Visit note: two-jaw pneumatic parallel gripper

The customer is a specialist maker of gripping tools. It sells through dealers to firms that build dry indoor handling and assembly cells. It needs a two-jaw gripper for robot wrists, in the 63 mm bore size, since dealers order by bore. Volume is 2,000 a year.

**What it must do**
- Move each jaw 8 mm, 16 mm in all, and grip parts from outside or inside.
- At 0.5 MPa, with the grip point 30 mm beyond the jaw faces, give 502 N a jaw closing and 537 N opening.
- Carry a 2.5 kg part by friction.
- Run 60 cycles a minute on filtered air at 0.1 to 0.6 MPa, from -10 to 60 °C.

**Limits, without fingers and fittings**
- 95 mm across the body, 75 mm long with jaws, 115 mm over the open jaws.
- 1.1 kg.

**What it must fit**
- Wrist plate: four bolts on 66 mm (along jaw travel) by 38 mm, either M5 socket heads from the front or M6 from behind. The plate has a 65 mm spigot, 2 mm high, and two 5 mm pins, 4 mm high, each 38 mm from the axis on the line of travel.
- Air: two M5 ports on one side.
- Switches: two stock magnetic cylinder switches on the other side. They need a groove 7 mm deep, 5.2 mm wide at the mouth and 6.4 x 4 mm inside. Leads run to the rear.
- Fingers: two M5 screws 17 mm apart along the travel, with a 6 mm key midway across it.

Dealers do the repairs, so they must be able to renew every seal with ordinary hand tools and shop air.

The maker has the usual shop for this trade: machining, grinding, sheet work, assembly and leak testing. Foundries, moulders, extruders, forges, heat treaters, platers and seal houses supply it.

The designer's answer:

Z runs forward from the rear face, X along the jaws' travel.

**1. What the bore gives and the jaws need**

A 63 mm piston has 3,117 mm². At 0.5 MPa it pushes with 1,559 N. With a 16 mm stem on one side it pulls with (3,117 - 201) x 0.5 = 1,458 N. At 0.6 MPa these become 1,870 and 1,750 N. The rated grips scale to 602 N closing and 644 N opening, which I take as the structural load at the fingers. Both directions must grip, so air drives both and there is no spring.

For the payload, two jaws at 502 N and a friction of 0.1 hold 100 N, four times the weight of 2.5 kg.

**2. Turning the thrust through a right angle**

One piston along the axis drives both jaws through a wedge, which also keeps them in step. Bell-cranks with arms of 10 and 14 mm, swinging 24 degrees each way, would give about the same strokes. They lose because they add two pivot pins and cross bores, and their ends bear on lines. A wedge bears on flat faces.

The angle from the axis settles force against length. I check it with a friction of 0.15 on ramps and guides, closing at 0.5 MPa, with 729 N of piston pull per jaw:

- 45 degrees: 729 / tan(45 + 8.5) = 539 N. The same 729 N presses the jaw on its guide and costs at least 109 N more. The 430 N left misses 502 N.
- 36 degrees: 729 / tan(36 + 8.5) = 741 N, or 632 N after that guide loss. This leaves room for tilt and seal drag.
- 30 degrees: more force still, but 2.9 mm more piston stroke and more load on the jaw guides, which are already the weak place.

I take 36 degrees. The jaw moves 0.727 mm per millimetre of piston travel.

**3. Hooks that push and pull**

The cam's outer ramps push the jaws open. To close them, lips 4.35 mm thick on the cam pull in 4.5 mm grooves in each jaw's nose. The 0.15 mm of play costs 0.19 mm of jaw travel at each reversal, so the piston stroke is (8 + 0.19) / 0.727 = 11.27 mm.

Cam and jaws are C45, with hardened wedge faces. The cam's T-slots end in half rounds of R2.5, because a tilting jaw loads the lips' front tips and a square root there would crack. I estimate 350 to 440 MPa at these roots at 0.6 MPa, still to be tested. What the hardened roots bear in fatigue must be worked out first.

**4. Guiding the jaws between the bolt heads**

The wrist pattern puts M5 heads 19 mm either side of the centre plane. Their 10 mm pockets leave 28 mm between them. A T-slot 24 mm wide and 11 high leaves 2 mm of wall beside each pocket. Hardened liners 2 mm thick would narrow the jaw's foot to 20 mm, so the steel foot slides directly on the hard-anodised slot with 0.08 mm of play before coating.

In an inside grip the cam pushes each jaw forward with 1,870 / 2 = 935 N. The slot's lips must hold all of that, and the finger's lever moves it toward the rim. The lips therefore have R1 roots, and the roof rises 1 in 200 from X 36 outward so that a tilted jaw does not bear on the rim's edge.

Closed, the jaws end flush with the 86 mm body. Their 28 mm pads take the 17 mm screw pitch with 5.5 mm at each end.

**5. A cylinder whose seal never meets a hole**

A wall from Z 36.5 to 39.5 separates the air from the cam. Its boss reaches back to Z 30.8, houses the stem's lip seal, and enters a hollow in the piston. This saves length, and the boss ends the opening stroke. The cam's head on the wall ends the closing stroke.

The piston's seal groove runs from Z 14.4 to 18.0 closed and 25.7 to 29.3 open. The 1.5 mm airways sit at Z 12 and 34, outside that range. On assembly the seal passes the rear airway in a 64.2 mm relief, and a cone then squeezes it into the bore.

The piston is 6061-T6 for low mass. An M8 bolt joins it to the stem, because the cam must enter from the front and the piston from the rear. At 10 N m the preload is about 10 / (0.2 x 0.008) = 6.2 kN, against a pull of 1,750 N.

**6. Closing the rear in the space the wrist leaves**

The M6 threads stand 38.1 mm from the axis, so their inner edges are at 35.1 mm. A round flange wide enough for cap screws outside the bore would run into them. An aluminium cap sits in a 65 mm recess behind a DIN 472 circlip. The same recess takes the wrist's spigot: the circlip starts 2.5 mm in, and the spigot is 2 mm high. Air loads the circlip with 0.6 x 3,318 = 2.0 kN.

Air is no safe way to lift the cap out. Its O-ring stops sealing at the circlip's groove, with the cap still about 3 mm below the rear face, so air may leave it there or shoot it at the dealer. A screw pulls it instead, in a blind M3 thread at its middle. The thread is 3 mm deep, and its hole leaves 1 mm of the cap's 5.3. If the O-ring drags with 1 N per millimetre, it holds the cap with 3.14 x 65 = 204 N. Half the thread's cylinder, sheared at 100 MPa, bears 0.5 x 3.14 x 3 x 3 x 100 = 1.4 kN. At 0.6 MPa the cap's middle bends at about 28 MPa, which the hole's edge doubles to 56.

**7. Switches, air and cover**

A slit rubber magnet on the piston works the switches through the aluminium. There is no wiring inside. The grooves run the full length, so leads leave rearward. Two pilot-operated check valves with hand vents go in the box, one for each port, each piloted from the other port's line. The user adds a two-coil 5/2 valve and throttles. A stainless plate covers the cam, and the cam pocket breathes through the gaps round the jaws.

**Making, at 2,000 a year**

- Body: 6061-T6 extrusion, whose die forms the undercut switch grooves; turned, milled, hard anodised. Ports are drilled before boring, which removes their burrs. Die casting would risk porosity in a pressure wall.
- Jaws: C45, milled from square bar; foot and nose induction hardened, foot ground, phosphated.
- Cam: C45, turned and milled, hardened; stem and open ramps ground, blackened.
- Piston and cap: 6061-T6, turned, the cap also drilled and tapped, hard anodised.
- Piston bolt: cold-drawn stainless 303, turned and broached.
- Face plate: stainless 304, laser cut and countersunk.
- Bought: two M3 x 8 screws, circlip, magnet, piston seal, rod seal and two O-rings. All seals are nitrile. The two check valves are bought too, and packed loose.

**Assembly and service**

1. Fold the rod seal into the boss. Slide in both greased jaws and leave each 12.8 mm out from its closed place.
2. Push the cam in from the front. Its lips land on the hooks 17.6 mm before the seat, with the stem already in its guide. The same push draws both jaws home.
3. Fit magnet and seal to the piston, push it in from the rear, and tighten the sealed bolt with medium threadlocker.
4. Fit the cap with its thread facing out, then circlip and face plate. Test leakage, stroke and force.

A dealer reverses this with circlip pliers, a 5 mm hex key and a screwdriver. The air must be off, and both chambers vented at the check valves, before the circlip comes out. An M3 screw, 20 mm or longer and held in pliers, then pulls the cap. With the bolt out, the hex key reaches through the piston and pushes the cam out forward. The piston is then pushed out rearward through the stem's guide.

**Check against the brief**

The model that follows still lacks one change asked for below, to the body's lips. It holds up the release.

- Bore 63 mm, 8 mm a jaw: met. The piston's 11.27 mm x 0.727, less 0.19 mm of play, gives 8.0 mm.
- 502 and 537 N: to be tested. Frictionless values are 1,003 and 1,073 N. My estimate at a friction of 0.12 is at least 600 closing and 558 opening. At 0.15 opening can fall to 494 N, so the MoS2 grease is part of the rating. If friction proves higher than about 0.13, cam and jaws need a wedge angle below 36 degrees, and the piston a longer stroke.
- 2.5 kg: to be tested with the grip.
- 60 cycles a minute: to be tested. Each stroke takes up to 35 cm³, about 0.21 litres of free air at 0.5 MPa, through a 1.5 mm drilling.
- 0.1 to 0.6 MPa, -10 to 60 °C: not yet met by inside grips, otherwise to be tested. At 0.1 MPa the piston still pulls with 292 N. Above 0.6 x 100 / 155 = 0.39 MPa, and so at the rated 0.5 too, inside grips overload the body's lips until these change.
- Size: met, with 86 mm across, 66 long and 102 over the open jaws, against 95, 75 and 115.
- Mass: about 0.95 kg estimated against 1.1; to be weighed.
- Wrist spigot, pins and M6 bolts, ports, switch grooves and finger mounts: met at nominal size. The 65 mm recess is free for 2.5 mm against the spigot's 2. The pins' hole and slot lie 38 mm out, 5 mm deep against 4. The M6 threads stand on 66 x 38 mm. Both M5 ports are on one side; the grooves opposite are 7 mm deep, 5.2 mm at the mouth and 6.4 x 4 mm inside. The M5 finger threads are 17 mm apart, with the 6 mm key slot midway. The fits of spigot and pins after coating are still to be set.
- M5 bolts from the front: to be tested. They pass through the M6 threads' 5.1 mm core holes, which leave only 0.1 mm before coating, so the wrist's threads must be well placed. How well, with the coating counted, is to be worked out and the customer asked whether the wrist plate complies.
- Switching through the aluminium: to be tested with the stock switches.
- Seals renewable with hand tools and air: met. The cap's thread bears 1.4 kN against the O-ring's 204 N, and hand tools do the rest.
- 2,000 a year: the maker's shop and its suppliers have every process listed above, but the machine hours are not worked out yet.

**Weak spots, and what one of them needs**

- The body's lip roots reach an estimated 155 MPa in an inside grip at 0.6 MPa. I would trust about 100 MPa under hard anodising, so the lips must grow thicker toward the jaw faces until their roots work out below that. This costs some mass and room under the fingers, and the duty still needs a life test. The thickness has to be worked out together with the 2 mm walls beside the bolt pockets, which carry the lips and gain nothing from it. The jaws' height belongs in the same sum: their key slots end only 1 mm above the body, and taller jaws lengthen the finger's lever.
- The wedge does not lock: the grip lasts only as long as the pressure. With bare ports the part would drop when the supply fails, so a pilot-operated check valve at each port shuts the air in, with a hand vent for service. The 5/2 valve has two coils, since a return spring could reverse it and let the part go. Tests must show how long the grip holds, and that the check valves open at 0.1 MPa and keep up with 60 cycles a minute.
- The guides have no wipers, which suits dry cells only.
- The dowel slot leaves 1 mm to the circlip's groove, and that groove's edge is shorter than the standard asks. Both belong in the pressure test, though 2.0 kN shears that edge at only 2,000 / (3.14 x 68 x 2.5) = 3.7 MPa.

design.py (build123d, millimetres) builds the pieces and their assembly, and ends with product, the parts list, where each made piece names the folder of its shop programs. Its other words: bodies: what moves as one, the first standing still; joins: how the copies of a body hold; joints: a tree, each at 0 in the pose drawn; flexible: thin and springy; stops: copies that meet at the end of a range; couples: gears, screws, belts and cables; order: each copy with the way it comes from, and how far; show: about six seconds of the product at work; stands: false if it is held, hung or bolted down; mounted: what a wall, door or bench holds; part_of: the larger machine; yearly: how many are made in a year; spec: the ratings, loads, sizes and flows of such a product; aside: pushed off its place meanwhile; drives: what moves each axis; tools: tool points with their payload.

FILE: design.py
"""Two-jaw pneumatic parallel gripper with a wedge cam: bore 63, stroke 16, jaws closed.

In the gripper's own frame Z runs from the rear face to the jaws, X along their travel and Y toward the ports.
"""
import math

from build123d import *


# ---- Shop sizes
EDGE = 0.3  # broken edge
LEAD = 0.5  # lead-in chamfer
SEAL_LEAD_R, SEAL_LEAD_Z = 0.4, 0.7  # 30 degree lead-in that a seal passes
DRILL_POINT = 140
PITCH = {3: 0.5, 5: 0.8, 6: 1, 8: 1.25}  # ISO 261 coarse
TAP_DRILL = {3: 2.5, 5: 4.2, 6: 5.1, 8: 6.8}
THREAD_MOUTH = 0.1  # countersink beyond a thread's radius
STEM_PLAY = 0.06  # before coating
HOOK_PLAY = 0.15  # the hooks are milled to size and run as hardened; the air always loads them one way
GUIDE_PLAY = 0.08  # jaw guides; the coats take 0.03 of it

# ---- Motion
JAW_STROKE = 8  # each jaw
RAMP = 36  # wedge angle from the axis; greased, it gives the rated grip both ways
SLOPE = math.tan(math.radians(RAMP))
HOOK_LASH = HOOK_PLAY / math.cos(math.radians(RAMP))  # what a jaw loses at each reversal
PISTON_STROKE = (JAW_STROKE + HOOK_LASH) / SLOPE

# ---- Body, outside
BODY_D, BODY_L = 86, 62
BEVEL_DEPTH, BEVEL_ANGLE = 3, 25
FRONT_R = BODY_D / 2 - BEVEL_DEPTH / math.tan(math.radians(BEVEL_ANGLE))
RECESS_D, RECESS_DEPTH = 54, 1.5
RECESS_Z = BODY_L - RECESS_DEPTH
GUIDE_Z, GUIDE_W, GUIDE_H, GUIDE_MOUTH = 44, 24, 11, 12.4  # the jaws' T-slot
ROOF_Z, ROOF_FILLET = GUIDE_Z + GUIDE_H, 1  # the roots of its lips are rounded against fatigue
EASE_X, EASE_SLOPE = 36, 1 / 200  # from here the roof rises as a loaded jaw tilts, which keeps the load off the rim's edge
GUIDE_RELIEF = 0.3  # at the rim the middle of its floor is sunk, and holds grease
GUIDE_RELIEF_X = 30  # inward of this the floor is whole, and carries the jaws' noses
MOUNT_X, MOUNT_Y = 66, 38  # through holes for M5 bolts from the front
MOUNTS = [(i * MOUNT_X / 2, j * MOUNT_Y / 2) for i, j in ((1, 1), (-1, 1), (-1, -1), (1, -1))]
MOUNT_M, MOUNT_THREAD = 6, 12  # the same holes tapped from behind
POCKET_W, POCKET_DEPTH, POCKET_FILLET = 10, 14, 0.5  # a flat seat for ISO 4762 M5 heads
SENSOR_ANGLES = (-35, 35)  # switch grooves, from the bottom
SENSOR_DEPTH, SENSOR_W, SENSOR_H, SENSOR_MOUTH, SENSOR_FILLET = 7, 6.4, 4, 5.2, 0.4  # for solid-state cylinder switches
PORTS = [(-20, 12), (20, 34)]  # angle from the top, and Z: the rear port opens, the front port closes
PORT_M, SPOT_D, SPOT_DEPTH = 5, 10, 1  # M5 x 0.8 port with a sealing face
PORT_THREAD, PORT_DRILLED, AIRWAY_D = 5, 6.6, 1.5
DOWEL_D, DOWEL_DEPTH, DOWEL_X, DOWEL_SLOT_L = 5, 5, 38, 6  # for ISO 2338 pins; the slot keeps a wall of 1 to the circlip's groove

# ---- Body, inside
BORE = 63
SEAT_D, SEAT_Z = 65, 10.5  # centring recess and cap seat
CLIP_Z, CLIP_GROOVE_D, CLIP_GROOVE_W = 2.5, 68, 2.65  # groove to DIN 472; its edge is shorter, and carries only 2 kN
ENTRY_D, ENTRY_Z = 64.2, 12.9  # the piston seal passes the rear airway here without touching
ENTRY_LEAD = 2  # 17 degree cone that then squeezes it into the bore
WALL_Z, CAM_Z = 36.5, 39.5  # the two faces of the dividing wall
BOSS_D, ROD_D = 28, 16
GLAND_Z, GLAND_D, GLAND_W = 32, 22, 3.5  # rod seal groove
CAM_ROOM_D = 38  # a shallow band in it gives the T-slot's floor and roof their inner lead-ins

# ---- Jaw
JAW_GAP, JAW_L, JAW_H, RIB_W = 30, 28, 22, 12
FOOT_W, FOOT_CHAMFER = GUIDE_W - GUIDE_PLAY, 1
SOLE, SHOULDER = GUIDE_PLAY / 2, GUIDE_H - GUIDE_PLAY / 2  # the foot's faces above the slot's floor
ROOT_FILLET = 0.5  # at the roots of rib and nose, and in the hook's grooves
TIP_FILLET, TIP_RUN = 0.5, 3.5  # every tip of the wedge is rounded; its cut runs out so far past it
SKID_DROP, SKID_ANGLE = 0.6, 20  # each shoulder begins with a skid that rides under the roof
KEY_W, KEY_DEPTH = 6, 3  # H9 slot that locates a finger
FINGER_M, FINGER_PITCH = 5, 17
FINGER_XS = [(JAW_L - FINGER_PITCH) / 2, (JAW_L + FINGER_PITCH) / 2]
FINGER_THREAD, FINGER_DRILLED = 10, 12
NOSE_L, NOSE_H, NECK_W = 14, 16, 5  # the hook under the plate
RAMP_X = 18  # where the pushing ramp meets the slot's floor
HOOK_GROOVE, HOOK_T = 4.5, 4.5  # square to the ramp

# ---- Cam
CAM_D, CAM_W, CAM_H = CAM_ROOM_D - 0.5, GUIDE_W, 9.4
CAM_TOP = CAM_Z + CAM_H - GUIDE_Z  # its front, above the slot's floor
CAM_LEAD_ANGLE = 30  # eases the leading edge of each ramp
LIP_T = HOOK_GROOVE - HOOK_PLAY
CAM_SLOT_W, CAM_SLOT_H, CAM_THROAT = 12.5, 5, 6  # slanted T-slots; beyond this flat width they end in half rounds, against fatigue of the lips' roots
STEM_D, STEM_L = ROD_D - STEM_PLAY, 21.5
STEM_RELIEF_D, STEM_RELIEF_W = 15.2, 2  # run-out for the grinding wheel
STEM_THREAD, STEM_DRILLED = 13.5, 17

# ---- Piston
PISTON_Z, PISTON_L = 11, 13.5
LAND_D, FLANGE_D = BORE - 0.12, 61.5  # guiding land, and the flanges that let air by
PAD_D, PAD_H = 38, 0.5  # raised middle of the rear face
SEAL_AT, SEAL_GROOVE_D, SEAL_GROOVE_W = 3.4, 53, 3.6
MAGNET_AT, MAGNET_D, MAGNET_BORE, MAGNET_T = 9.2, FLANGE_D, 50, 3
MAGNET_GROOVE_W, MAGNET_SLIT = MAGNET_T + 0.2, 0.5  # the ring is slit, and opens to pass the flange
HOLLOW_D, HOLLOW_DEPTH = 30, 5  # clears the boss
STEM_SEAT = CAM_Z - STEM_L - PISTON_Z
BOSS_Z = PISTON_Z + PISTON_L - HOLLOW_DEPTH + PISTON_STROKE  # the boss ends the opening stroke
HEAD_BORE, HEAD_SEAT, BOLT_HOLE = 14, 4.5, 8.5

# ---- Piston bolt
BOLT_M, BOLT_L, HEAD_D, HEAD_H = 8, 14, HEAD_BORE - 0.1, HEAD_SEAT  # the head lies flush with the piston
BOLT_RELIEF_D, BOLT_RELIEF_W, BOLT_TIP = 6.4, 2.5, 0.9
BOLT_FILLET = 1  # under the head; it ends inside the piston's hole
SOCKET_AF, SOCKET_DEPTH, SOCKET_DRILLED = 5, 2.5, 2.8  # for an ISO 2936 key
BOLT_RING_AT, BOLT_GROOVE_D = HEAD_H / 2, 11.6

# ---- Cap
CAP_D, CAP_T, CAP_EDGE = SEAT_D - 0.12, 5.3, 0.1  # 0.2 of end play lets the circlip in; the air holds the cap against it
CAP_GROOVE_D = 62.6
PULL_M, PULL_THREAD, PULL_DRILLED = 3, 3, 3.8  # blind thread for a screw that pulls the cap out; a floor of 1 stays under it

# ---- Face plate and its screws
PLATE_D, NOTCH_W, NOTCH_X, NOTCH_FILLET = 53.5, 12.6, 13.5, 0.3
PLATE_T, PLATE_HOLE = 1.5, 3.6
SCREW_OFFSET, PLATE_SINK_D = 16, 5.7
SCREWS = [(-SCREW_OFFSET, SCREW_OFFSET), (SCREW_OFFSET, -SCREW_OFFSET)]
SCREW_M, SCREW_HEAD_D, SCREW_RIM = 3, 5.5, 0.1  # ISO 7046
SCREW_CONE = SCREW_RIM + (SCREW_HEAD_D - SCREW_M) / 2
CROSS_L, CROSS_W, CROSS_DEPTH, CROSS_CORE, CROSS_TURNS = 3.2, 0.7, 1.8, 1.4, (20, 45)
SCREW_L, SCREW_THREAD, SCREW_DRILLED = 8, 7.5, 9.5

# ---- Seals and circlip
CORD, CORD_GROOVE_W, CAP_RING_BORE, BOLT_RING_BORE = 1.5, 2, 62, 11.5  # O-rings
SQUEEZE = 0.4  # each lip of the rod seal stands this far into what it presses
LOBE_SQUEEZE = 0.25  # the same for the piston seal, which is 64 across when stretched into its groove
PISTON_SEAL_W, ROD_SEAL_H, ROD_SEAL_LIP = 3, 3, 0.9
CLIP_T, CLIP_LUG, CLIP_BACK, CLIP_HOLE, CLIP_GAP = 2.5, 7.6, 5.8, 3, 9  # DIN 472 65 x 2.5
CAP_Z = CLIP_Z + CLIP_T

UP = (Align.CENTER, Align.CENTER, Align.MIN)
ABOVE, BELOW = (Align.CENTER, Align.MIN), (Align.CENTER, Align.MAX)


def point_length(d):
    """Length of a drill's point."""
    return d / 2 / math.tan(math.radians(DRILL_POINT / 2))


def ramp_x(z, inward=0):
    """Distance from the axis, at z above the guide's floor, of a face that lies so far inward of the jaw's pushing ramp."""
    return RAMP_X - z * SLOPE - inward / math.cos(math.radians(RAMP))


def ramp_plane(x, z, side=1):
    """A plane square to the ramp through x and z; its Y points out of the cam, toward the jaw."""
    return Plane((side * x, 0, z), x_dir=(0, -side, 0), z_dir=(-side * SLOPE, 0, 1))


def on_ramp(z, inward=0):
    """X and Z of the same place, from the jaw's origin."""
    return ramp_x(z, inward) - JAW_GAP / 2, z


def wedge_lines():
    """Side view of the jaw's wedge, before its tips are rounded: the foot's ramp and skid, the nose's ramp, and the hook."""
    start, (wing_x, wing_z), (nose_x, _), (heel_x, _) = on_ramp(-TIP_RUN), on_ramp(SHOULDER - SKID_DROP), on_ramp(NOSE_H), on_ramp(SOLE, HOOK_GROOVE)
    tip_z = SOLE + (heel_x + NOSE_L) / SLOPE
    foot = [start, (wing_x, wing_z), (wing_x + TIP_RUN, wing_z + TIP_RUN * math.tan(math.radians(SKID_ANGLE)))]
    nose = [start, (nose_x, NOSE_H), (nose_x + TIP_RUN, NOSE_H)]
    hook = [(-NOSE_L, tip_z - TIP_RUN), (-NOSE_L, tip_z), (heel_x, SOLE), (heel_x - TIP_RUN, SOLE)]
    return foot, nose, hook


def lip_end():
    """Distance from the axis of the land that blunts the front of the cam's lips."""
    return ramp_x(CAM_TOP - EDGE, HOOK_PLAY / 2 + LIP_T)


def port_plane(angle, z):
    """A port's sealing face; its normal points outward."""
    out = Vector(math.sin(math.radians(angle)), math.cos(math.radians(angle)), 0)
    return Plane(out * (BODY_D / 2 - SPOT_DEPTH) + Vector(0, 0, z), x_dir=(0, 0, 1), z_dir=out)


def tapped_hole(m, thread, drilled, mouth=THREAD_MOUTH):
    """What countersink, tap and drill take out below z = 0."""
    r, core = m / 2, TAP_DRILL[m] / 2
    with BuildPart(mode=Mode.PRIVATE) as hole:
        with BuildSketch(Plane.XZ) as half:
            Polygon((0, 0), (0, -drilled - point_length(2 * core)), (core, -drilled), (core, -thread), (r, -thread),
                    (r, -mouth), (r + mouth, 0), align=None)
        revolve(half.sketch, Axis.Z)
    return hole.part


def sensor_groove(reach):
    """Corners of a switch groove that opens toward -Y, from one side of its mouth, at reach from the axis, to the other."""
    floor = BODY_D / 2 - SENSOR_DEPTH
    side = [(SENSOR_MOUTH / 2, -reach), (SENSOR_MOUTH / 2, -floor - SENSOR_H), (SENSOR_W / 2, -floor - SENSOR_H), (SENSOR_W / 2, -floor)]
    return side + [(-x, y) for x, y in reversed(side)]


def make_body():
    outer, seat, bore, boss, rod, room = (d / 2 for d in (BODY_D, SEAT_D, BORE, BOSS_D, ROD_D, CAM_ROOM_D))
    past_clip = CLIP_Z + CLIP_GROOVE_W  # the cap's O-ring meets a second lead-in here
    mount_hole = tapped_hole(MOUNT_M, MOUNT_THREAD, BODY_L)
    screw_hole = tapped_hole(SCREW_M, SCREW_THREAD, SCREW_DRILLED, LEAD)
    port_hole = tapped_hole(PORT_M, PORT_THREAD, PORT_DRILLED)
    with BuildPart() as body:
        with BuildSketch(Plane.XZ):  # barrel with its front bevel
            Polygon((0, 0), (outer - LEAD, 0), (outer, LEAD), (outer, BODY_L - BEVEL_DEPTH), (FRONT_R, BODY_L), (0, BODY_L), align=None)
        revolve(axis=Axis.Z)
        with BuildSketch(Plane.XZ):  # cap seat, cylinder, boss, stem guide, cam room and plate recess
            Polygon((0, 0), (seat + SEAL_LEAD_R, 0), (seat, SEAL_LEAD_Z), (seat, past_clip), (seat + SEAL_LEAD_R, past_clip),
                    (seat, past_clip + SEAL_LEAD_Z), (seat, SEAT_Z), (ENTRY_D / 2, SEAT_Z), (ENTRY_D / 2, ENTRY_Z),
                    (bore, ENTRY_Z + ENTRY_LEAD), (bore, WALL_Z), (boss, WALL_Z), (boss, BOSS_Z + LEAD), (boss - LEAD, BOSS_Z),
                    (rod + EDGE, BOSS_Z), (rod, BOSS_Z + EDGE), (rod, CAM_Z - LEAD), (rod + LEAD, CAM_Z), (room, CAM_Z),
                    (room, GUIDE_Z - EDGE), (room + LEAD, GUIDE_Z), (room + LEAD, ROOF_Z), (room, ROOF_Z + EDGE),
                    (room, RECESS_Z - LEAD), (room + LEAD, RECESS_Z), (RECESS_D / 2, RECESS_Z), (RECESS_D / 2, BODY_L), (0, BODY_L), align=None)
        revolve(axis=Axis.Z, mode=Mode.SUBTRACT)
        with Locations((0, 0, CLIP_Z)):
            Cylinder(CLIP_GROOVE_D / 2, CLIP_GROOVE_W, align=UP, mode=Mode.SUBTRACT)
        with Locations((0, 0, GLAND_Z)):
            Cylinder(GLAND_D / 2, GLAND_W, align=UP, mode=Mode.SUBTRACT)
        for angle in SENSOR_ANGLES:  # switch grooves
            with BuildSketch(Plane.XY.rotated((0, 0, angle))) as groove:
                Polygon(*sensor_groove(outer), align=None)
                fillet(groove.vertices().filter_by(lambda v: abs(v.X) > SENSOR_MOUTH / 2 + EDGE), SENSOR_FILLET)
            extrude(amount=BODY_L, mode=Mode.SUBTRACT)
        with BuildPart(mode=Mode.PRIVATE) as guide:  # one T-slot for both jaws
            with BuildSketch(Plane.YZ) as upper:  # its roof, eased toward both ends
                with Locations((0, ROOF_Z)):
                    Rectangle(GUIDE_W, GUIDE_H / 2, align=BELOW)
                fillet(upper.vertices().group_by(Axis.Y)[-1], ROOF_FILLET)
            extrude(amount=EASE_X, both=True)
            for end, side in zip(guide.faces().filter_by(Plane.YZ).sort_by(Axis.X), (-1, 1)):
                extrude(end, amount=outer, dir=(side, 0, EASE_SLOPE))
            with BuildSketch(Plane.YZ):  # floor and mouth; the lips clear the ribs' roots
                with Locations((0, GUIDE_Z)):
                    Rectangle(GUIDE_W, GUIDE_H - 2 * ROOF_FILLET, align=ABOVE)
                    Rectangle(GUIDE_MOUTH, JAW_H, align=ABOVE)
                with Locations((-GUIDE_MOUTH / 2, ROOF_Z - LEAD), (GUIDE_MOUTH / 2, ROOF_Z - LEAD)):
                    RegularPolygon(2 * LEAD, 4)
            extrude(amount=BODY_D, both=True)
        add(guide.part, mode=Mode.SUBTRACT)
        with BuildSketch(Plane.XY.offset(GUIDE_Z)):  # grease pockets
            with PolarLocations(outer, 2):
                SlotOverall(2 * (outer - GUIDE_RELIEF_X), GUIDE_MOUTH)
        extrude(amount=-GUIDE_RELIEF, mode=Mode.SUBTRACT)
        with BuildPart(mode=Mode.PRIVATE) as pocket:  # bolt pocket, open to the rim
            with BuildSketch():
                SlotCenterPoint((POCKET_W / 2, 0), (0, 0), POCKET_W)
            extrude(amount=POCKET_DEPTH)
            fillet(pocket.edges().group_by(Axis.Z)[0], POCKET_FILLET)
        with Locations(*[Location((x, y, BODY_L - POCKET_DEPTH), (0, 0, math.degrees(math.atan2(y, x)))) for x, y in MOUNTS]):
            add(pocket.part, mode=Mode.SUBTRACT)
        with Locations(*[Location((x, y, 0), (180, 0, 0)) for x, y in MOUNTS]):
            add(mount_hole, mode=Mode.SUBTRACT)
        with Locations(*[(x, y, RECESS_Z) for x, y in SCREWS]):
            add(screw_hole, mode=Mode.SUBTRACT)
        with BuildSketch():  # dowel hole and slot
            with Locations((DOWEL_X, 0)):
                Circle(DOWEL_D / 2)
            with Locations((-DOWEL_X, 0)):
                SlotOverall(DOWEL_SLOT_L, DOWEL_D)
        extrude(amount=DOWEL_DEPTH, mode=Mode.SUBTRACT)
        chamfer(body.edges(Select.LAST).group_by(Axis.Z)[0], EDGE)
        with Locations(*[port_plane(*port).location for port in PORTS]):
            Cylinder(SPOT_D / 2, 2 * SPOT_DEPTH, align=UP, mode=Mode.SUBTRACT)
            add(port_hole, mode=Mode.SUBTRACT)
            Hole(AIRWAY_D / 2, outer - bore)
    return body.part


def make_jaw():
    """Origin: on the guide's floor, under the rib's inner end. The jaw opens toward +X."""
    finger_hole = tapped_hole(FINGER_M, FINGER_THREAD, FINGER_DRILLED)
    foot, nose, hook = wedge_lines()
    beyond = -NOSE_L - TIP_RUN
    with BuildPart() as jaw:
        with BuildSketch(Plane.YZ.offset(-NOSE_L)) as section:  # foot and rib
            with Locations((0, SOLE)):
                Rectangle(FOOT_W, SHOULDER - SOLE, align=ABOVE)
            chamfer(section.vertices(), FOOT_CHAMFER)
            with Locations((0, SOLE)):
                Rectangle(RIB_W, JAW_H - SOLE, align=ABOVE)
            fillet(section.vertices().sort_by_distance((0, SHOULDER, 0))[:2], ROOT_FILLET)
        extrude(amount=NOSE_L + JAW_L)
        with BuildSketch(Plane.XZ):  # the nose passes under the plate
            with Locations((-NOSE_L, NOSE_H)):
                RectangleRounded(2 * NOSE_L, JAW_H, ROOT_FILLET, align=ABOVE)
        extrude(amount=RIB_W, both=True, mode=Mode.SUBTRACT)
        with Locations((JAW_L / 2, 0, JAW_H - KEY_DEPTH)):
            Box(KEY_W, RIB_W, KEY_DEPTH, align=UP, mode=Mode.SUBTRACT)
        chamfer(jaw.edges().group_by(Axis.Z)[-1], EDGE)
        with BuildPart(mode=Mode.PRIVATE) as wedge:  # what is cut from each side
            with BuildSketch(Plane.XZ.offset(NECK_W / 2)) as groove:  # groove for the cam's lip
                Polygon(*nose, (nose[-1][0], JAW_H), (beyond, JAW_H), (beyond, hook[0][1]), *hook, (hook[-1][0], -TIP_RUN), align=None)
                fillet([groove.vertices().sort_by_distance(tip)[0] for tip in (nose[1], hook[1], hook[2])], TIP_FILLET)
            extrude(amount=FOOT_W)
            fillet(wedge.edges().group_by(Axis.Y)[-1], ROOT_FILLET)
            with BuildSketch(Plane.XZ.offset(RIB_W / 2)) as wing:  # the foot ends in the pushing ramp and the skid
                Polygon(*foot, (beyond, foot[-1][1]), (beyond, -TIP_RUN), align=None)
                fillet(wing.vertices().sort_by_distance(foot[1])[0], TIP_FILLET)
            extrude(amount=FOOT_W)
            mirror(about=Plane.XZ)
        add(wedge.part, mode=Mode.SUBTRACT)
        with BuildSketch(ramp_plane(*on_ramp(0))):  # drawn square to the slope
            with GridLocations(FOOT_W, 0, 2, 1):  # lead-ins of the foot's flanks
                RegularPolygon(LEAD, 4)
            with Locations((0, -HOOK_GROOVE - HOOK_T)):  # the hook's back clears the floor of the cam's slot
                Rectangle(FOOT_W, 2 * HOOK_T, align=BELOW)
        extrude(amount=JAW_L, both=True, mode=Mode.SUBTRACT)
        with Locations(*[(x, 0, JAW_H) for x in FINGER_XS]):
            add(finger_hole, mode=Mode.SUBTRACT)
    return jaw.part


def make_cam():
    """Origin: the middle of the head's back. The stem points to -Z."""
    stem, relief, head = STEM_D / 2, STEM_RELIEF_D / 2, CAM_D / 2
    bolt_hole = tapped_hole(BOLT_M, STEM_THREAD, STEM_DRILLED)
    with BuildPart() as cam:
        with BuildSketch(Plane.XZ):
            Polygon((0, -STEM_L), (stem - SEAL_LEAD_R, -STEM_L), (stem, SEAL_LEAD_Z - STEM_L), (stem, -STEM_RELIEF_W), (relief, -STEM_RELIEF_W),
                    (relief, 0), (head, 0), (head, CAM_H), (0, CAM_H), align=None)
        revolve(axis=Axis.Z)
        with Locations((0, CAM_W, 0), (0, -CAM_W, 0)):  # flats
            Box(CAM_D, CAM_W, CAM_H, align=UP, mode=Mode.SUBTRACT)
        with Locations((0, 0, CAM_H - LEAD)):  # a shallow step blunts the lips
            Box(2 * lip_end(), CAM_W, LEAD, align=UP, mode=Mode.SUBTRACT)
        for side in (1, -1):  # a ramp with a T-slot for each jaw, drawn square to the slope
            with BuildSketch(ramp_plane(ramp_x(0, HOOK_PLAY / 2), GUIDE_Z - CAM_Z, side)):
                Rectangle(CAM_D, CAM_H, align=ABOVE)
                Rectangle(CAM_THROAT, LIP_T, align=BELOW)
                with Locations((0, -LIP_T - CAM_SLOT_H / 2)):
                    SlotCenterToCenter(CAM_SLOT_W, CAM_SLOT_H)
            extrude(amount=CAM_D / 2, both=True, mode=Mode.SUBTRACT)
        with BuildSketch(Plane.XZ):  # lead-ins of the ramps
            with Locations(Location((ramp_x(CAM_TOP - EDGE, HOOK_PLAY / 2), CAM_H - EDGE), RAMP + CAM_LEAD_ANGLE)):
                Rectangle(LIP_T, LIP_T, align=(Align.MIN, Align.CENTER))
            mirror(about=Plane.YZ)
        extrude(amount=CAM_W, both=True, mode=Mode.SUBTRACT)
        with Locations(Location((0, 0, -STEM_L), (180, 0, 0))):
            add(bolt_hole, mode=Mode.SUBTRACT)
    return cam.part


def make_piston():
    """Origin: the middle of the rear face."""
    land, flange, hollow, head, rod = (d / 2 for d in (LAND_D, FLANGE_D, HOLLOW_D, HEAD_BORE, ROD_D))
    land_z, floor = SEAL_AT + SEAL_GROOVE_W, PISTON_L - HOLLOW_DEPTH
    with BuildPart() as piston:
        with BuildSketch(Plane.XZ):  # rear flange, seal groove, land, magnet groove, front flange
            Polygon((0, 0), (PAD_D / 2, 0), (PAD_D / 2 + PAD_H, PAD_H), (flange - EDGE, PAD_H), (flange, PAD_H + EDGE), (flange, SEAL_AT),
                    (SEAL_GROOVE_D / 2, SEAL_AT), (SEAL_GROOVE_D / 2, land_z), (land, land_z), (land, MAGNET_AT),
                    (MAGNET_BORE / 2, MAGNET_AT), (MAGNET_BORE / 2, MAGNET_AT + MAGNET_GROOVE_W), (flange, MAGNET_AT + MAGNET_GROOVE_W),
                    (flange, PISTON_L - EDGE), (flange - EDGE, PISTON_L), (0, PISTON_L), align=None)
        revolve(axis=Axis.Z)
        with BuildSketch(Plane.XZ):  # seat of the bolt's head, bolt hole, stem pilot, hollow
            Polygon((0, 0), (head + SEAL_LEAD_R, 0), (head, SEAL_LEAD_Z), (head, HEAD_SEAT), (BOLT_HOLE / 2, HEAD_SEAT), (BOLT_HOLE / 2, STEM_SEAT),
                    (rod, STEM_SEAT), (rod, floor - EDGE), (rod + EDGE, floor), (hollow, floor), (hollow, PISTON_L - EDGE),
                    (hollow + EDGE, PISTON_L), (0, PISTON_L), align=None)
        revolve(axis=Axis.Z, mode=Mode.SUBTRACT)
    return piston.part


def make_piston_bolt():
    """Origin: under the head. The shank points to -Z."""
    shank, relief, head, root = BOLT_M / 2, BOLT_RELIEF_D / 2, HEAD_D / 2, BOLT_GROOVE_D / 2
    low, high = BOLT_RING_AT - CORD_GROOVE_W / 2, BOLT_RING_AT + CORD_GROOVE_W / 2
    with BuildPart() as bolt:
        with BuildSketch(Plane.XZ) as half:
            Polygon((0, -BOLT_L), (shank - BOLT_TIP, -BOLT_L), (shank, BOLT_TIP - BOLT_L), (shank, -BOLT_RELIEF_W), (relief, -BOLT_RELIEF_W),
                    (relief, 0), (head - EDGE, 0), (head, EDGE), (head, low), (root, low), (root, high), (head, high),
                    (head, HEAD_H - EDGE), (head - EDGE, HEAD_H), (SOCKET_AF / 2, HEAD_H), (SOCKET_AF / 2, HEAD_H - SOCKET_DRILLED),
                    (0, HEAD_H - SOCKET_DRILLED - point_length(SOCKET_AF)), align=None)
            fillet(half.vertices().sort_by_distance((relief, 0))[0], BOLT_FILLET)
        revolve(axis=Axis.Z)
        with BuildSketch(Plane.XY.offset(HEAD_H)):
            RegularPolygon(SOCKET_AF / 2, 6, major_radius=False)
        extrude(amount=-SOCKET_DEPTH, mode=Mode.SUBTRACT)
    return bolt.part


def make_cap():
    """Origin: the middle of the outer face, which has the thread that a dealer pulls the cap by."""
    pull_hole = tapped_hole(PULL_M, PULL_THREAD, PULL_DRILLED)
    rim, root = CAP_D / 2, CAP_GROOVE_D / 2
    low, high = (CAP_T - CORD_GROOVE_W) / 2, (CAP_T + CORD_GROOVE_W) / 2
    with BuildPart() as cap:
        with BuildSketch(Plane.XZ):
            Polygon((0, 0), (rim - CAP_EDGE, 0), (rim, CAP_EDGE), (rim, low), (root, low), (root, high), (rim, high),
                    (rim, CAP_T - CAP_EDGE), (rim - CAP_EDGE, CAP_T), (0, CAP_T), align=None)
        revolve(axis=Axis.Z)
        with Locations(Location((0, 0, 0), (180, 0, 0))):
            add(pull_hole, mode=Mode.SUBTRACT)
    return cap.part


def make_face_plate():
    """Origin: the middle of the underside."""
    with BuildPart() as plate:
        with BuildSketch() as flat:
            Circle(PLATE_D / 2)
            with PolarLocations(NOTCH_X, 2):
                Rectangle(PLATE_D, NOTCH_W, align=(Align.MIN, Align.CENTER), mode=Mode.SUBTRACT)
            fillet(flat.vertices(), NOTCH_FILLET)
        extrude(amount=PLATE_T)
        with Locations(*[(x, y, PLATE_T) for x, y in SCREWS]):
            CounterSinkHole(PLATE_HOLE / 2, PLATE_SINK_D / 2, counter_sink_angle=90)
    return plate.part


def make_plate_screw():
    """Origin: the middle of the head's top."""
    shank, head, tip = SCREW_M / 2, SCREW_HEAD_D / 2, PITCH[SCREW_M] / 2
    with BuildPart() as screw:
        with BuildSketch(Plane.XZ):
            Polygon((0, -SCREW_L), (shank - tip, -SCREW_L), (shank, tip - SCREW_L), (shank, -SCREW_CONE), (head, -SCREW_RIM), (head, 0), (0, 0), align=None)
        revolve(axis=Axis.Z)
        for plane in (Plane.XZ, Plane.YZ):  # cross recess H1
            with BuildSketch(plane):
                Polygon((-CROSS_L / 2, 0), (-CROSS_W / 2, -CROSS_DEPTH), (CROSS_W / 2, -CROSS_DEPTH), (CROSS_L / 2, 0), align=None)
            extrude(amount=CROSS_W / 2, both=True, mode=Mode.SUBTRACT)
        with BuildSketch():
            Rectangle(CROSS_CORE, CROSS_CORE, rotation=45)
        with BuildSketch(Plane.XY.offset(-CROSS_DEPTH)):
            Rectangle(CROSS_W / 2, CROSS_W / 2, rotation=45)
        loft(mode=Mode.SUBTRACT)
    return screw.part


def make_circlip():
    """Sprung into its groove, from z = 0 up, with its gap at -Y."""
    outer = CLIP_GROOVE_D / 2
    reach, across = outer - CLIP_LUG + CLIP_HOLE, CLIP_GAP / 2 + CLIP_HOLE
    turn = math.asin(across / reach)
    with BuildPart() as ring:
        with BuildSketch() as flat:
            Circle(outer + CLIP_BACK)
            with Locations((0, -0.2 * CLIP_BACK)):  # the ring thins toward its lugs
                Circle(outer - 0.8 * CLIP_BACK, mode=Mode.SUBTRACT)
            with Locations(Rot(0, 0, math.degrees(turn))):
                with Locations((-CLIP_GAP / 4, -outer)):
                    Rectangle(2 * CLIP_HOLE + CLIP_GAP / 2, 2 * CLIP_LUG)
            mirror(about=Plane.YZ)
            Circle(outer, mode=Mode.INTERSECT)
            Rectangle(CLIP_GAP, 2 * outer, align=BELOW, mode=Mode.SUBTRACT)
            fillet(flat.vertices(), 0.2 * CLIP_BACK)
            with Locations(*[(side * across, -reach * math.cos(turn)) for side in (-1, 1)]):  # for the pliers
                Circle(CLIP_HOLE / 2, mode=Mode.SUBTRACT)
        extrude(amount=CLIP_T)
    return ring.part


def make_magnet():
    with BuildPart() as magnet:
        with BuildSketch():
            Circle(MAGNET_D / 2)
            Circle(MAGNET_BORE / 2, mode=Mode.SUBTRACT)
            Rectangle(MAGNET_SLIT, MAGNET_D, align=ABOVE, mode=Mode.SUBTRACT)  # away from the switch grooves
        extrude(amount=MAGNET_T)
    return magnet.part


def make_piston_seal():
    """Two lobes, one on the groove's floor and one on the bore; the middle plane is z = 0."""
    lobe = PISTON_SEAL_W / 2
    with BuildPart() as seal:
        with BuildSketch(Plane.XZ):
            with Locations((SEAL_GROOVE_D / 2 - LOBE_SQUEEZE + lobe, 0), (BORE / 2 + LOBE_SQUEEZE - lobe, 0)):
                Circle(lobe)
        revolve(axis=Axis.Z)
    return seal.part


def make_rod_seal():
    """The heel lies on z = 0; the lips open toward the air, at -Z."""
    inner, outer = STEM_D / 2, GLAND_D / 2
    lip_z = ROD_SEAL_LIP / 2 - ROD_SEAL_H
    with BuildPart() as seal:
        with BuildSketch(Plane.XZ):
            Polygon((inner + SQUEEZE, 0), (inner + SQUEEZE, -ROD_SEAL_H / 3), (inner - SQUEEZE, lip_z), (inner, -ROD_SEAL_H),
                    (inner + ROD_SEAL_LIP, -ROD_SEAL_H), ((inner + outer) / 2, -ROD_SEAL_H / 2), (outer - ROD_SEAL_LIP, -ROD_SEAL_H),
                    (outer, -ROD_SEAL_H), (outer + SQUEEZE, lip_z), (outer - SQUEEZE, -ROD_SEAL_H / 3), (outer - SQUEEZE, 0), align=None)
        revolve(axis=Axis.Z)
    return seal.part


def make_cap_o_ring():
    with BuildPart() as ring:
        Torus((CAP_RING_BORE + CORD) / 2, CORD / 2)
    return ring.part


def make_bolt_o_ring():
    with BuildPart() as ring:
        Torus((BOLT_RING_BORE + CORD) / 2, CORD / 2)
    return ring.part


GRIPPER = Location((0, 0, BODY_D / 2), (90, 0, 0))
FRONT, REAR, RIGHT, LEFT = [0, -1, 0], [0, 1, 0], [1, 0, 0], [-1, 0, 0]
BOLT_Z = PISTON_Z + HEAD_SEAT


def at(x, y, z):
    """A point of the gripper's own frame, in the product's."""
    return [x, -z, y + BODY_D / 2]


if __name__ == "__main__":
    jaw, screw = make_jaw(), make_plate_screw()
    assembly = Compound(children=[
        GRIPPER * make_body(),  # Body-1
        GRIPPER * Location((JAW_GAP / 2, 0, GUIDE_Z)) * jaw,  # Jaw-1
        GRIPPER * Location((-JAW_GAP / 2, 0, GUIDE_Z), (0, 0, 180)) * jaw,  # Jaw-2
        GRIPPER * Location((0, 0, CAM_Z)) * make_cam(),  # Cam-1
        GRIPPER * Location((0, 0, PISTON_Z)) * make_piston(),  # Piston-1
        GRIPPER * Location((0, 0, PISTON_Z + SEAL_AT + SEAL_GROOVE_W / 2)) * make_piston_seal(),  # Piston seal-1
        GRIPPER * Location((0, 0, PISTON_Z + MAGNET_AT)) * make_magnet(),  # Magnet-1
        GRIPPER * Location((0, 0, BOLT_Z), (180, 0, 0)) * make_piston_bolt(),  # Piston bolt-1
        GRIPPER * Location((0, 0, BOLT_Z - BOLT_RING_AT)) * make_bolt_o_ring(),  # Bolt O-ring-1
        GRIPPER * Location((0, 0, GLAND_Z + GLAND_W)) * make_rod_seal(),  # Rod seal-1
        GRIPPER * Location((0, 0, CAP_Z)) * make_cap(),  # Cap-1
        GRIPPER * Location((0, 0, CAP_Z + CAP_T / 2)) * make_cap_o_ring(),  # Cap O-ring-1
        GRIPPER * Location((0, 0, CLIP_Z)) * make_circlip(),  # Circlip-1
        GRIPPER * Location((0, 0, RECESS_Z)) * make_face_plate(),  # Face plate-1
        *[GRIPPER * Location((x, y, RECESS_Z + PLATE_T), (0, 0, turn)) * screw for (x, y), turn in zip(SCREWS, CROSS_TURNS)],  # Plate screw
    ])

# ---- Ratings
RATED_MPA, MOST_MPA = 0.5, 0.6
GRIP_CLOSING, GRIP_OPENING = 502, 537  # N a jaw at the rated pressure
GRIP_POINT = 30  # beyond the jaws' pads
PISTON_AREA = math.pi * BORE ** 2 / 4

# ---- Hooking the cam in
SPREAD = 12.8  # each jaw stands so far out, within 1: the cam's head passes the nose's ramp, and the longer hook lies under its lips
LANDING = SPREAD / SLOPE  # the lips meet the hooks so far from the cam's seat, with the stem already in its guide

product = {
    "name": "Two-jaw pneumatic parallel gripper, 63 mm bore",
    "yearly": 2000,
    "pieces": {
        "Body": {"folder": "body", "material": "aluminium 6061-T6", "finish": "#b4bcc3 anodised aluminium"},
        "Jaw": {"folder": "jaw", "material": "steel C45", "finish": "#8e8e92 steel"},
        "Cam": {"folder": "cam", "material": "steel C45", "finish": "blackened steel",
                "threads": [{"male": False, "d": BOLT_M, "pitch": PITCH[BOLT_M], "from": [0, 0, -STEM_L], "to": [0, 0, STEM_THREAD - STEM_L]}]},
        "Piston": {"folder": "piston", "material": "aluminium 6061-T6", "finish": "#b4bcc3 anodised aluminium"},
        "Piston bolt": {"folder": "piston_bolt", "material": "stainless steel 303", "finish": "stainless steel",
                        "threads": [{"male": True, "d": BOLT_M, "pitch": PITCH[BOLT_M], "from": [0, 0, -BOLT_RELIEF_W], "to": [0, 0, -BOLT_L]}]},
        "Cap": {"folder": "cap", "material": "aluminium 6061-T6", "finish": "#b4bcc3 anodised aluminium"},
        "Face plate": {"folder": "face_plate", "material": "stainless steel 304", "finish": "#e4e2de polished stainless steel"},
        "Plate screw": {"bought": "countersunk cross-recess screw ISO 7046 M3x8", "material": "stainless steel 304", "finish": "stainless steel", "grams": 0.5,
                        "threads": [{"male": True, "d": SCREW_M, "pitch": PITCH[SCREW_M], "from": [0, 0, -SCREW_CONE], "to": [0, 0, -SCREW_L]}]},
        "Circlip": {"bought": "bore circlip DIN 472 65 x 2.5, groove 68 x 2.65", "material": "spring steel", "finish": "nickel", "grams": 17, "flexible": True},
        "Magnet": {"bought": "rubber magnet ring for 63 mm air cylinders, 61.5 x 50 x 3, slit, magnetised along", "material": "rubber NBR",
                   "finish": "#3a302c rubber", "grams": 11},  # the rubber is filled with ferrite, 3.6 g/cm3
        "Piston seal": {"bought": "double-acting pneumatic piston seal 63 x 53 x 3, NBR, 10 bar", "material": "rubber NBR", "finish": "black rubber", "grams": 3},
        "Rod seal": {"bought": "pneumatic rod lip seal 16 x 22 x 3, NBR, 10 bar", "material": "rubber NBR", "finish": "black rubber", "grams": 0.6},
        "Cap O-ring": {"bought": f"ORING {CAP_RING_BORE}x{CORD}", "material": "rubber NBR"},
        "Bolt O-ring": {"bought": f"ORING {BOLT_RING_BORE}x{CORD}", "material": "rubber NBR"},
    },
    "bodies": {
        "body": ["Body-1", "Rod seal-1", "Cap-1", "Cap O-ring-1", "Circlip-1", "Face plate-1", "Plate screw-1", "Plate screw-2"],
        "piston": ["Piston-1", "Cam-1", "Piston bolt-1", "Bolt O-ring-1", "Piston seal-1", "Magnet-1"],
        "right jaw": ["Jaw-1"],
        "left jaw": ["Jaw-2"],
    },
    "joins": [["Piston bolt-1", "Cam-1", "glue"], ["Plate screw-1", "Body-1", "glue"], ["Plate screw-2", "Body-1", "glue"]],
    "joints": [
        {"name": "piston", "type": "slide", "on": "body", "moves": "piston", "at": at(0, 0, WALL_Z), "axis": FRONT, "range": [0, PISTON_STROKE]},
        {"name": "right jaw", "type": "slide", "on": "body", "moves": "right jaw", "at": at((JAW_GAP + JAW_L) / 2, 0, GUIDE_Z + GUIDE_H / 2), "axis": RIGHT, "range": [0, JAW_STROKE + HOOK_LASH]},
        {"name": "left jaw", "type": "slide", "on": "body", "moves": "left jaw", "at": at(-(JAW_GAP + JAW_L) / 2, 0, GUIDE_Z + GUIDE_H / 2), "axis": LEFT, "range": [0, JAW_STROKE + HOOK_LASH]},
    ],
    "couples": [
        {"follows": "right jaw", "drive": "piston", "ratio": SLOPE, "between": ["Jaw-1", "Cam-1"]},
        {"follows": "left jaw", "drive": "piston", "ratio": SLOPE, "between": ["Jaw-2", "Cam-1"]},
    ],
    "stops": [
        {"joint": "piston", "at": 0, "between": ["Cam-1", "Body-1"]},
        {"joint": "piston", "at": PISTON_STROKE, "between": ["Piston-1", "Body-1"]},
    ],
    # Supply: air at 0.1 to 0.6 MPa from the host's two-coil 5/2 valve to the two M5 ports, through a pilot-operated check valve at each.
    # There is no electric rail, board or cable;
    # the magnet works switches that the user may slide into the two grooves.
    "drives": [{"joint": "piston", "by": ["Body-1", "Piston-1"], "rated": round(RATED_MPA * PISTON_AREA), "peak": round(MOST_MPA * PISTON_AREA), "speed": 60, "brake": False}],
    "tools": [{"on": "Jaw-1", "at": at(0, 0, GUIDE_Z + JAW_H + GRIP_POINT), "payload_kg": 2.5}],
    "grease": "lithium grease NLGI 2, at assembly: with MoS2 on ramps, hooks and jaw guides; plain on bore, stem and seals",
    "order": [
        {"put": ["Body-1"]},
        {"put": ["Rod seal-1"], "from": REAR, "travel": 45},
        {"put": ["Jaw-1"], "from": RIGHT, "travel": 45},
        {"put": ["Jaw-2"], "from": LEFT, "travel": 45},
        # The cam goes straight in until its lips land on the open hooks; "aside" is where body and jaws then stand, seen from the cam.
        # The same push then seats it, and the wedge draws both jaws home: nobody holds them.
        {"put": ["Cam-1"], "from": FRONT, "travel": 35,
         "aside": {"Body-1": [0, LANDING, 0], "Rod seal-1": [0, LANDING, 0], "Jaw-1": [SPREAD, LANDING, 0], "Jaw-2": [-SPREAD, LANDING, 0]}},
        {"group": "piston", "steps": [
            {"put": ["Piston-1"]},
            {"put": ["Magnet-1"], "from": FRONT, "travel": 15},
            {"put": ["Piston seal-1"], "from": REAR, "travel": 15}]},
        {"put": ["@piston"], "from": REAR, "travel": 35},
        {"group": "bolt", "steps": [{"put": ["Piston bolt-1"]}, {"put": ["Bolt O-ring-1"], "from": REAR, "travel": 12}]},
        {"put": ["@bolt"], "from": REAR, "travel": 40},
        {"group": "cap", "steps": [{"put": ["Cap-1"]}, {"put": ["Cap O-ring-1"], "from": REAR, "travel": 12}]},
        {"put": ["@cap"], "from": REAR, "travel": 20},  # its thread faces out; for service a screw in it pulls the cap, with both chambers vented
        {"put": ["Circlip-1"], "from": REAR, "travel": 15},
        {"put": ["Face plate-1"], "from": FRONT, "travel": 15},
        {"put": ["Plate screw-1", "Plate screw-2"], "from": FRONT, "travel": 20},
    ],
    "show": [{"move": {"piston": end}, "seconds": seconds} for seconds in (2, 0.5, 0.5) for end in (PISTON_STROKE, 0)],
    "stands": False,
    "mounted": ["Body-1"],
    "part_of": "robot arm",
    "spec": {
        "size": [BODY_D, GUIDE_Z + JAW_H, BODY_D],
        "grams": 952,
        "mates": [["Body-1", f"M{PORT_M}"], ["Body-1", f"M{MOUNT_M}"], ["Jaw-1", f"M{FINGER_M}"], ["Jaw-2", f"M{FINGER_M}"], ["Cap-1", f"M{PULL_M}"]],
        # Each jaw gets half of the piston's thrust.
        "work": [{"drive": "piston", "by": "fluid", "out": jaw_name, "travel": JAW_STROKE, "newtons": GRIP_OPENING, "rated": round(RATED_MPA * PISTON_AREA / 2)}
                 for jaw_name in ("right jaw", "left jaw")],
        "loads": [
            {"in": "Body-1", "bar": 10 * MOST_MPA},
            *[{"on": copy, "newtons": round(grip * MOST_MPA / RATED_MPA), "way": [side * way, 0, 0],
               "at": at(side * JAW_GAP / 2, 0, GUIDE_Z + JAW_H + GRIP_POINT)}
              for copy, side in (("Jaw-1", 1), ("Jaw-2", -1)) for grip, way in ((GRIP_CLOSING, 1), (GRIP_OPENING, -1))],
        ],
        # Each chamber fills and exhausts through its one port; "out" is a point in the chamber
        "flows": [
            {"of": "air", "bar": 10 * MOST_MPA, "in": at(*port_plane(*PORTS[0]).offset(-1).origin), "out": at(0, 0, SEAT_Z), "bore": AIRWAY_D},
            {"of": "air", "bar": 10 * MOST_MPA, "in": at(*port_plane(*PORTS[1]).offset(-1).origin), "out": at(0, -(BORE + BOSS_D) / 4, BOSS_Z), "bore": AIRWAY_D},
        ],
    },
}
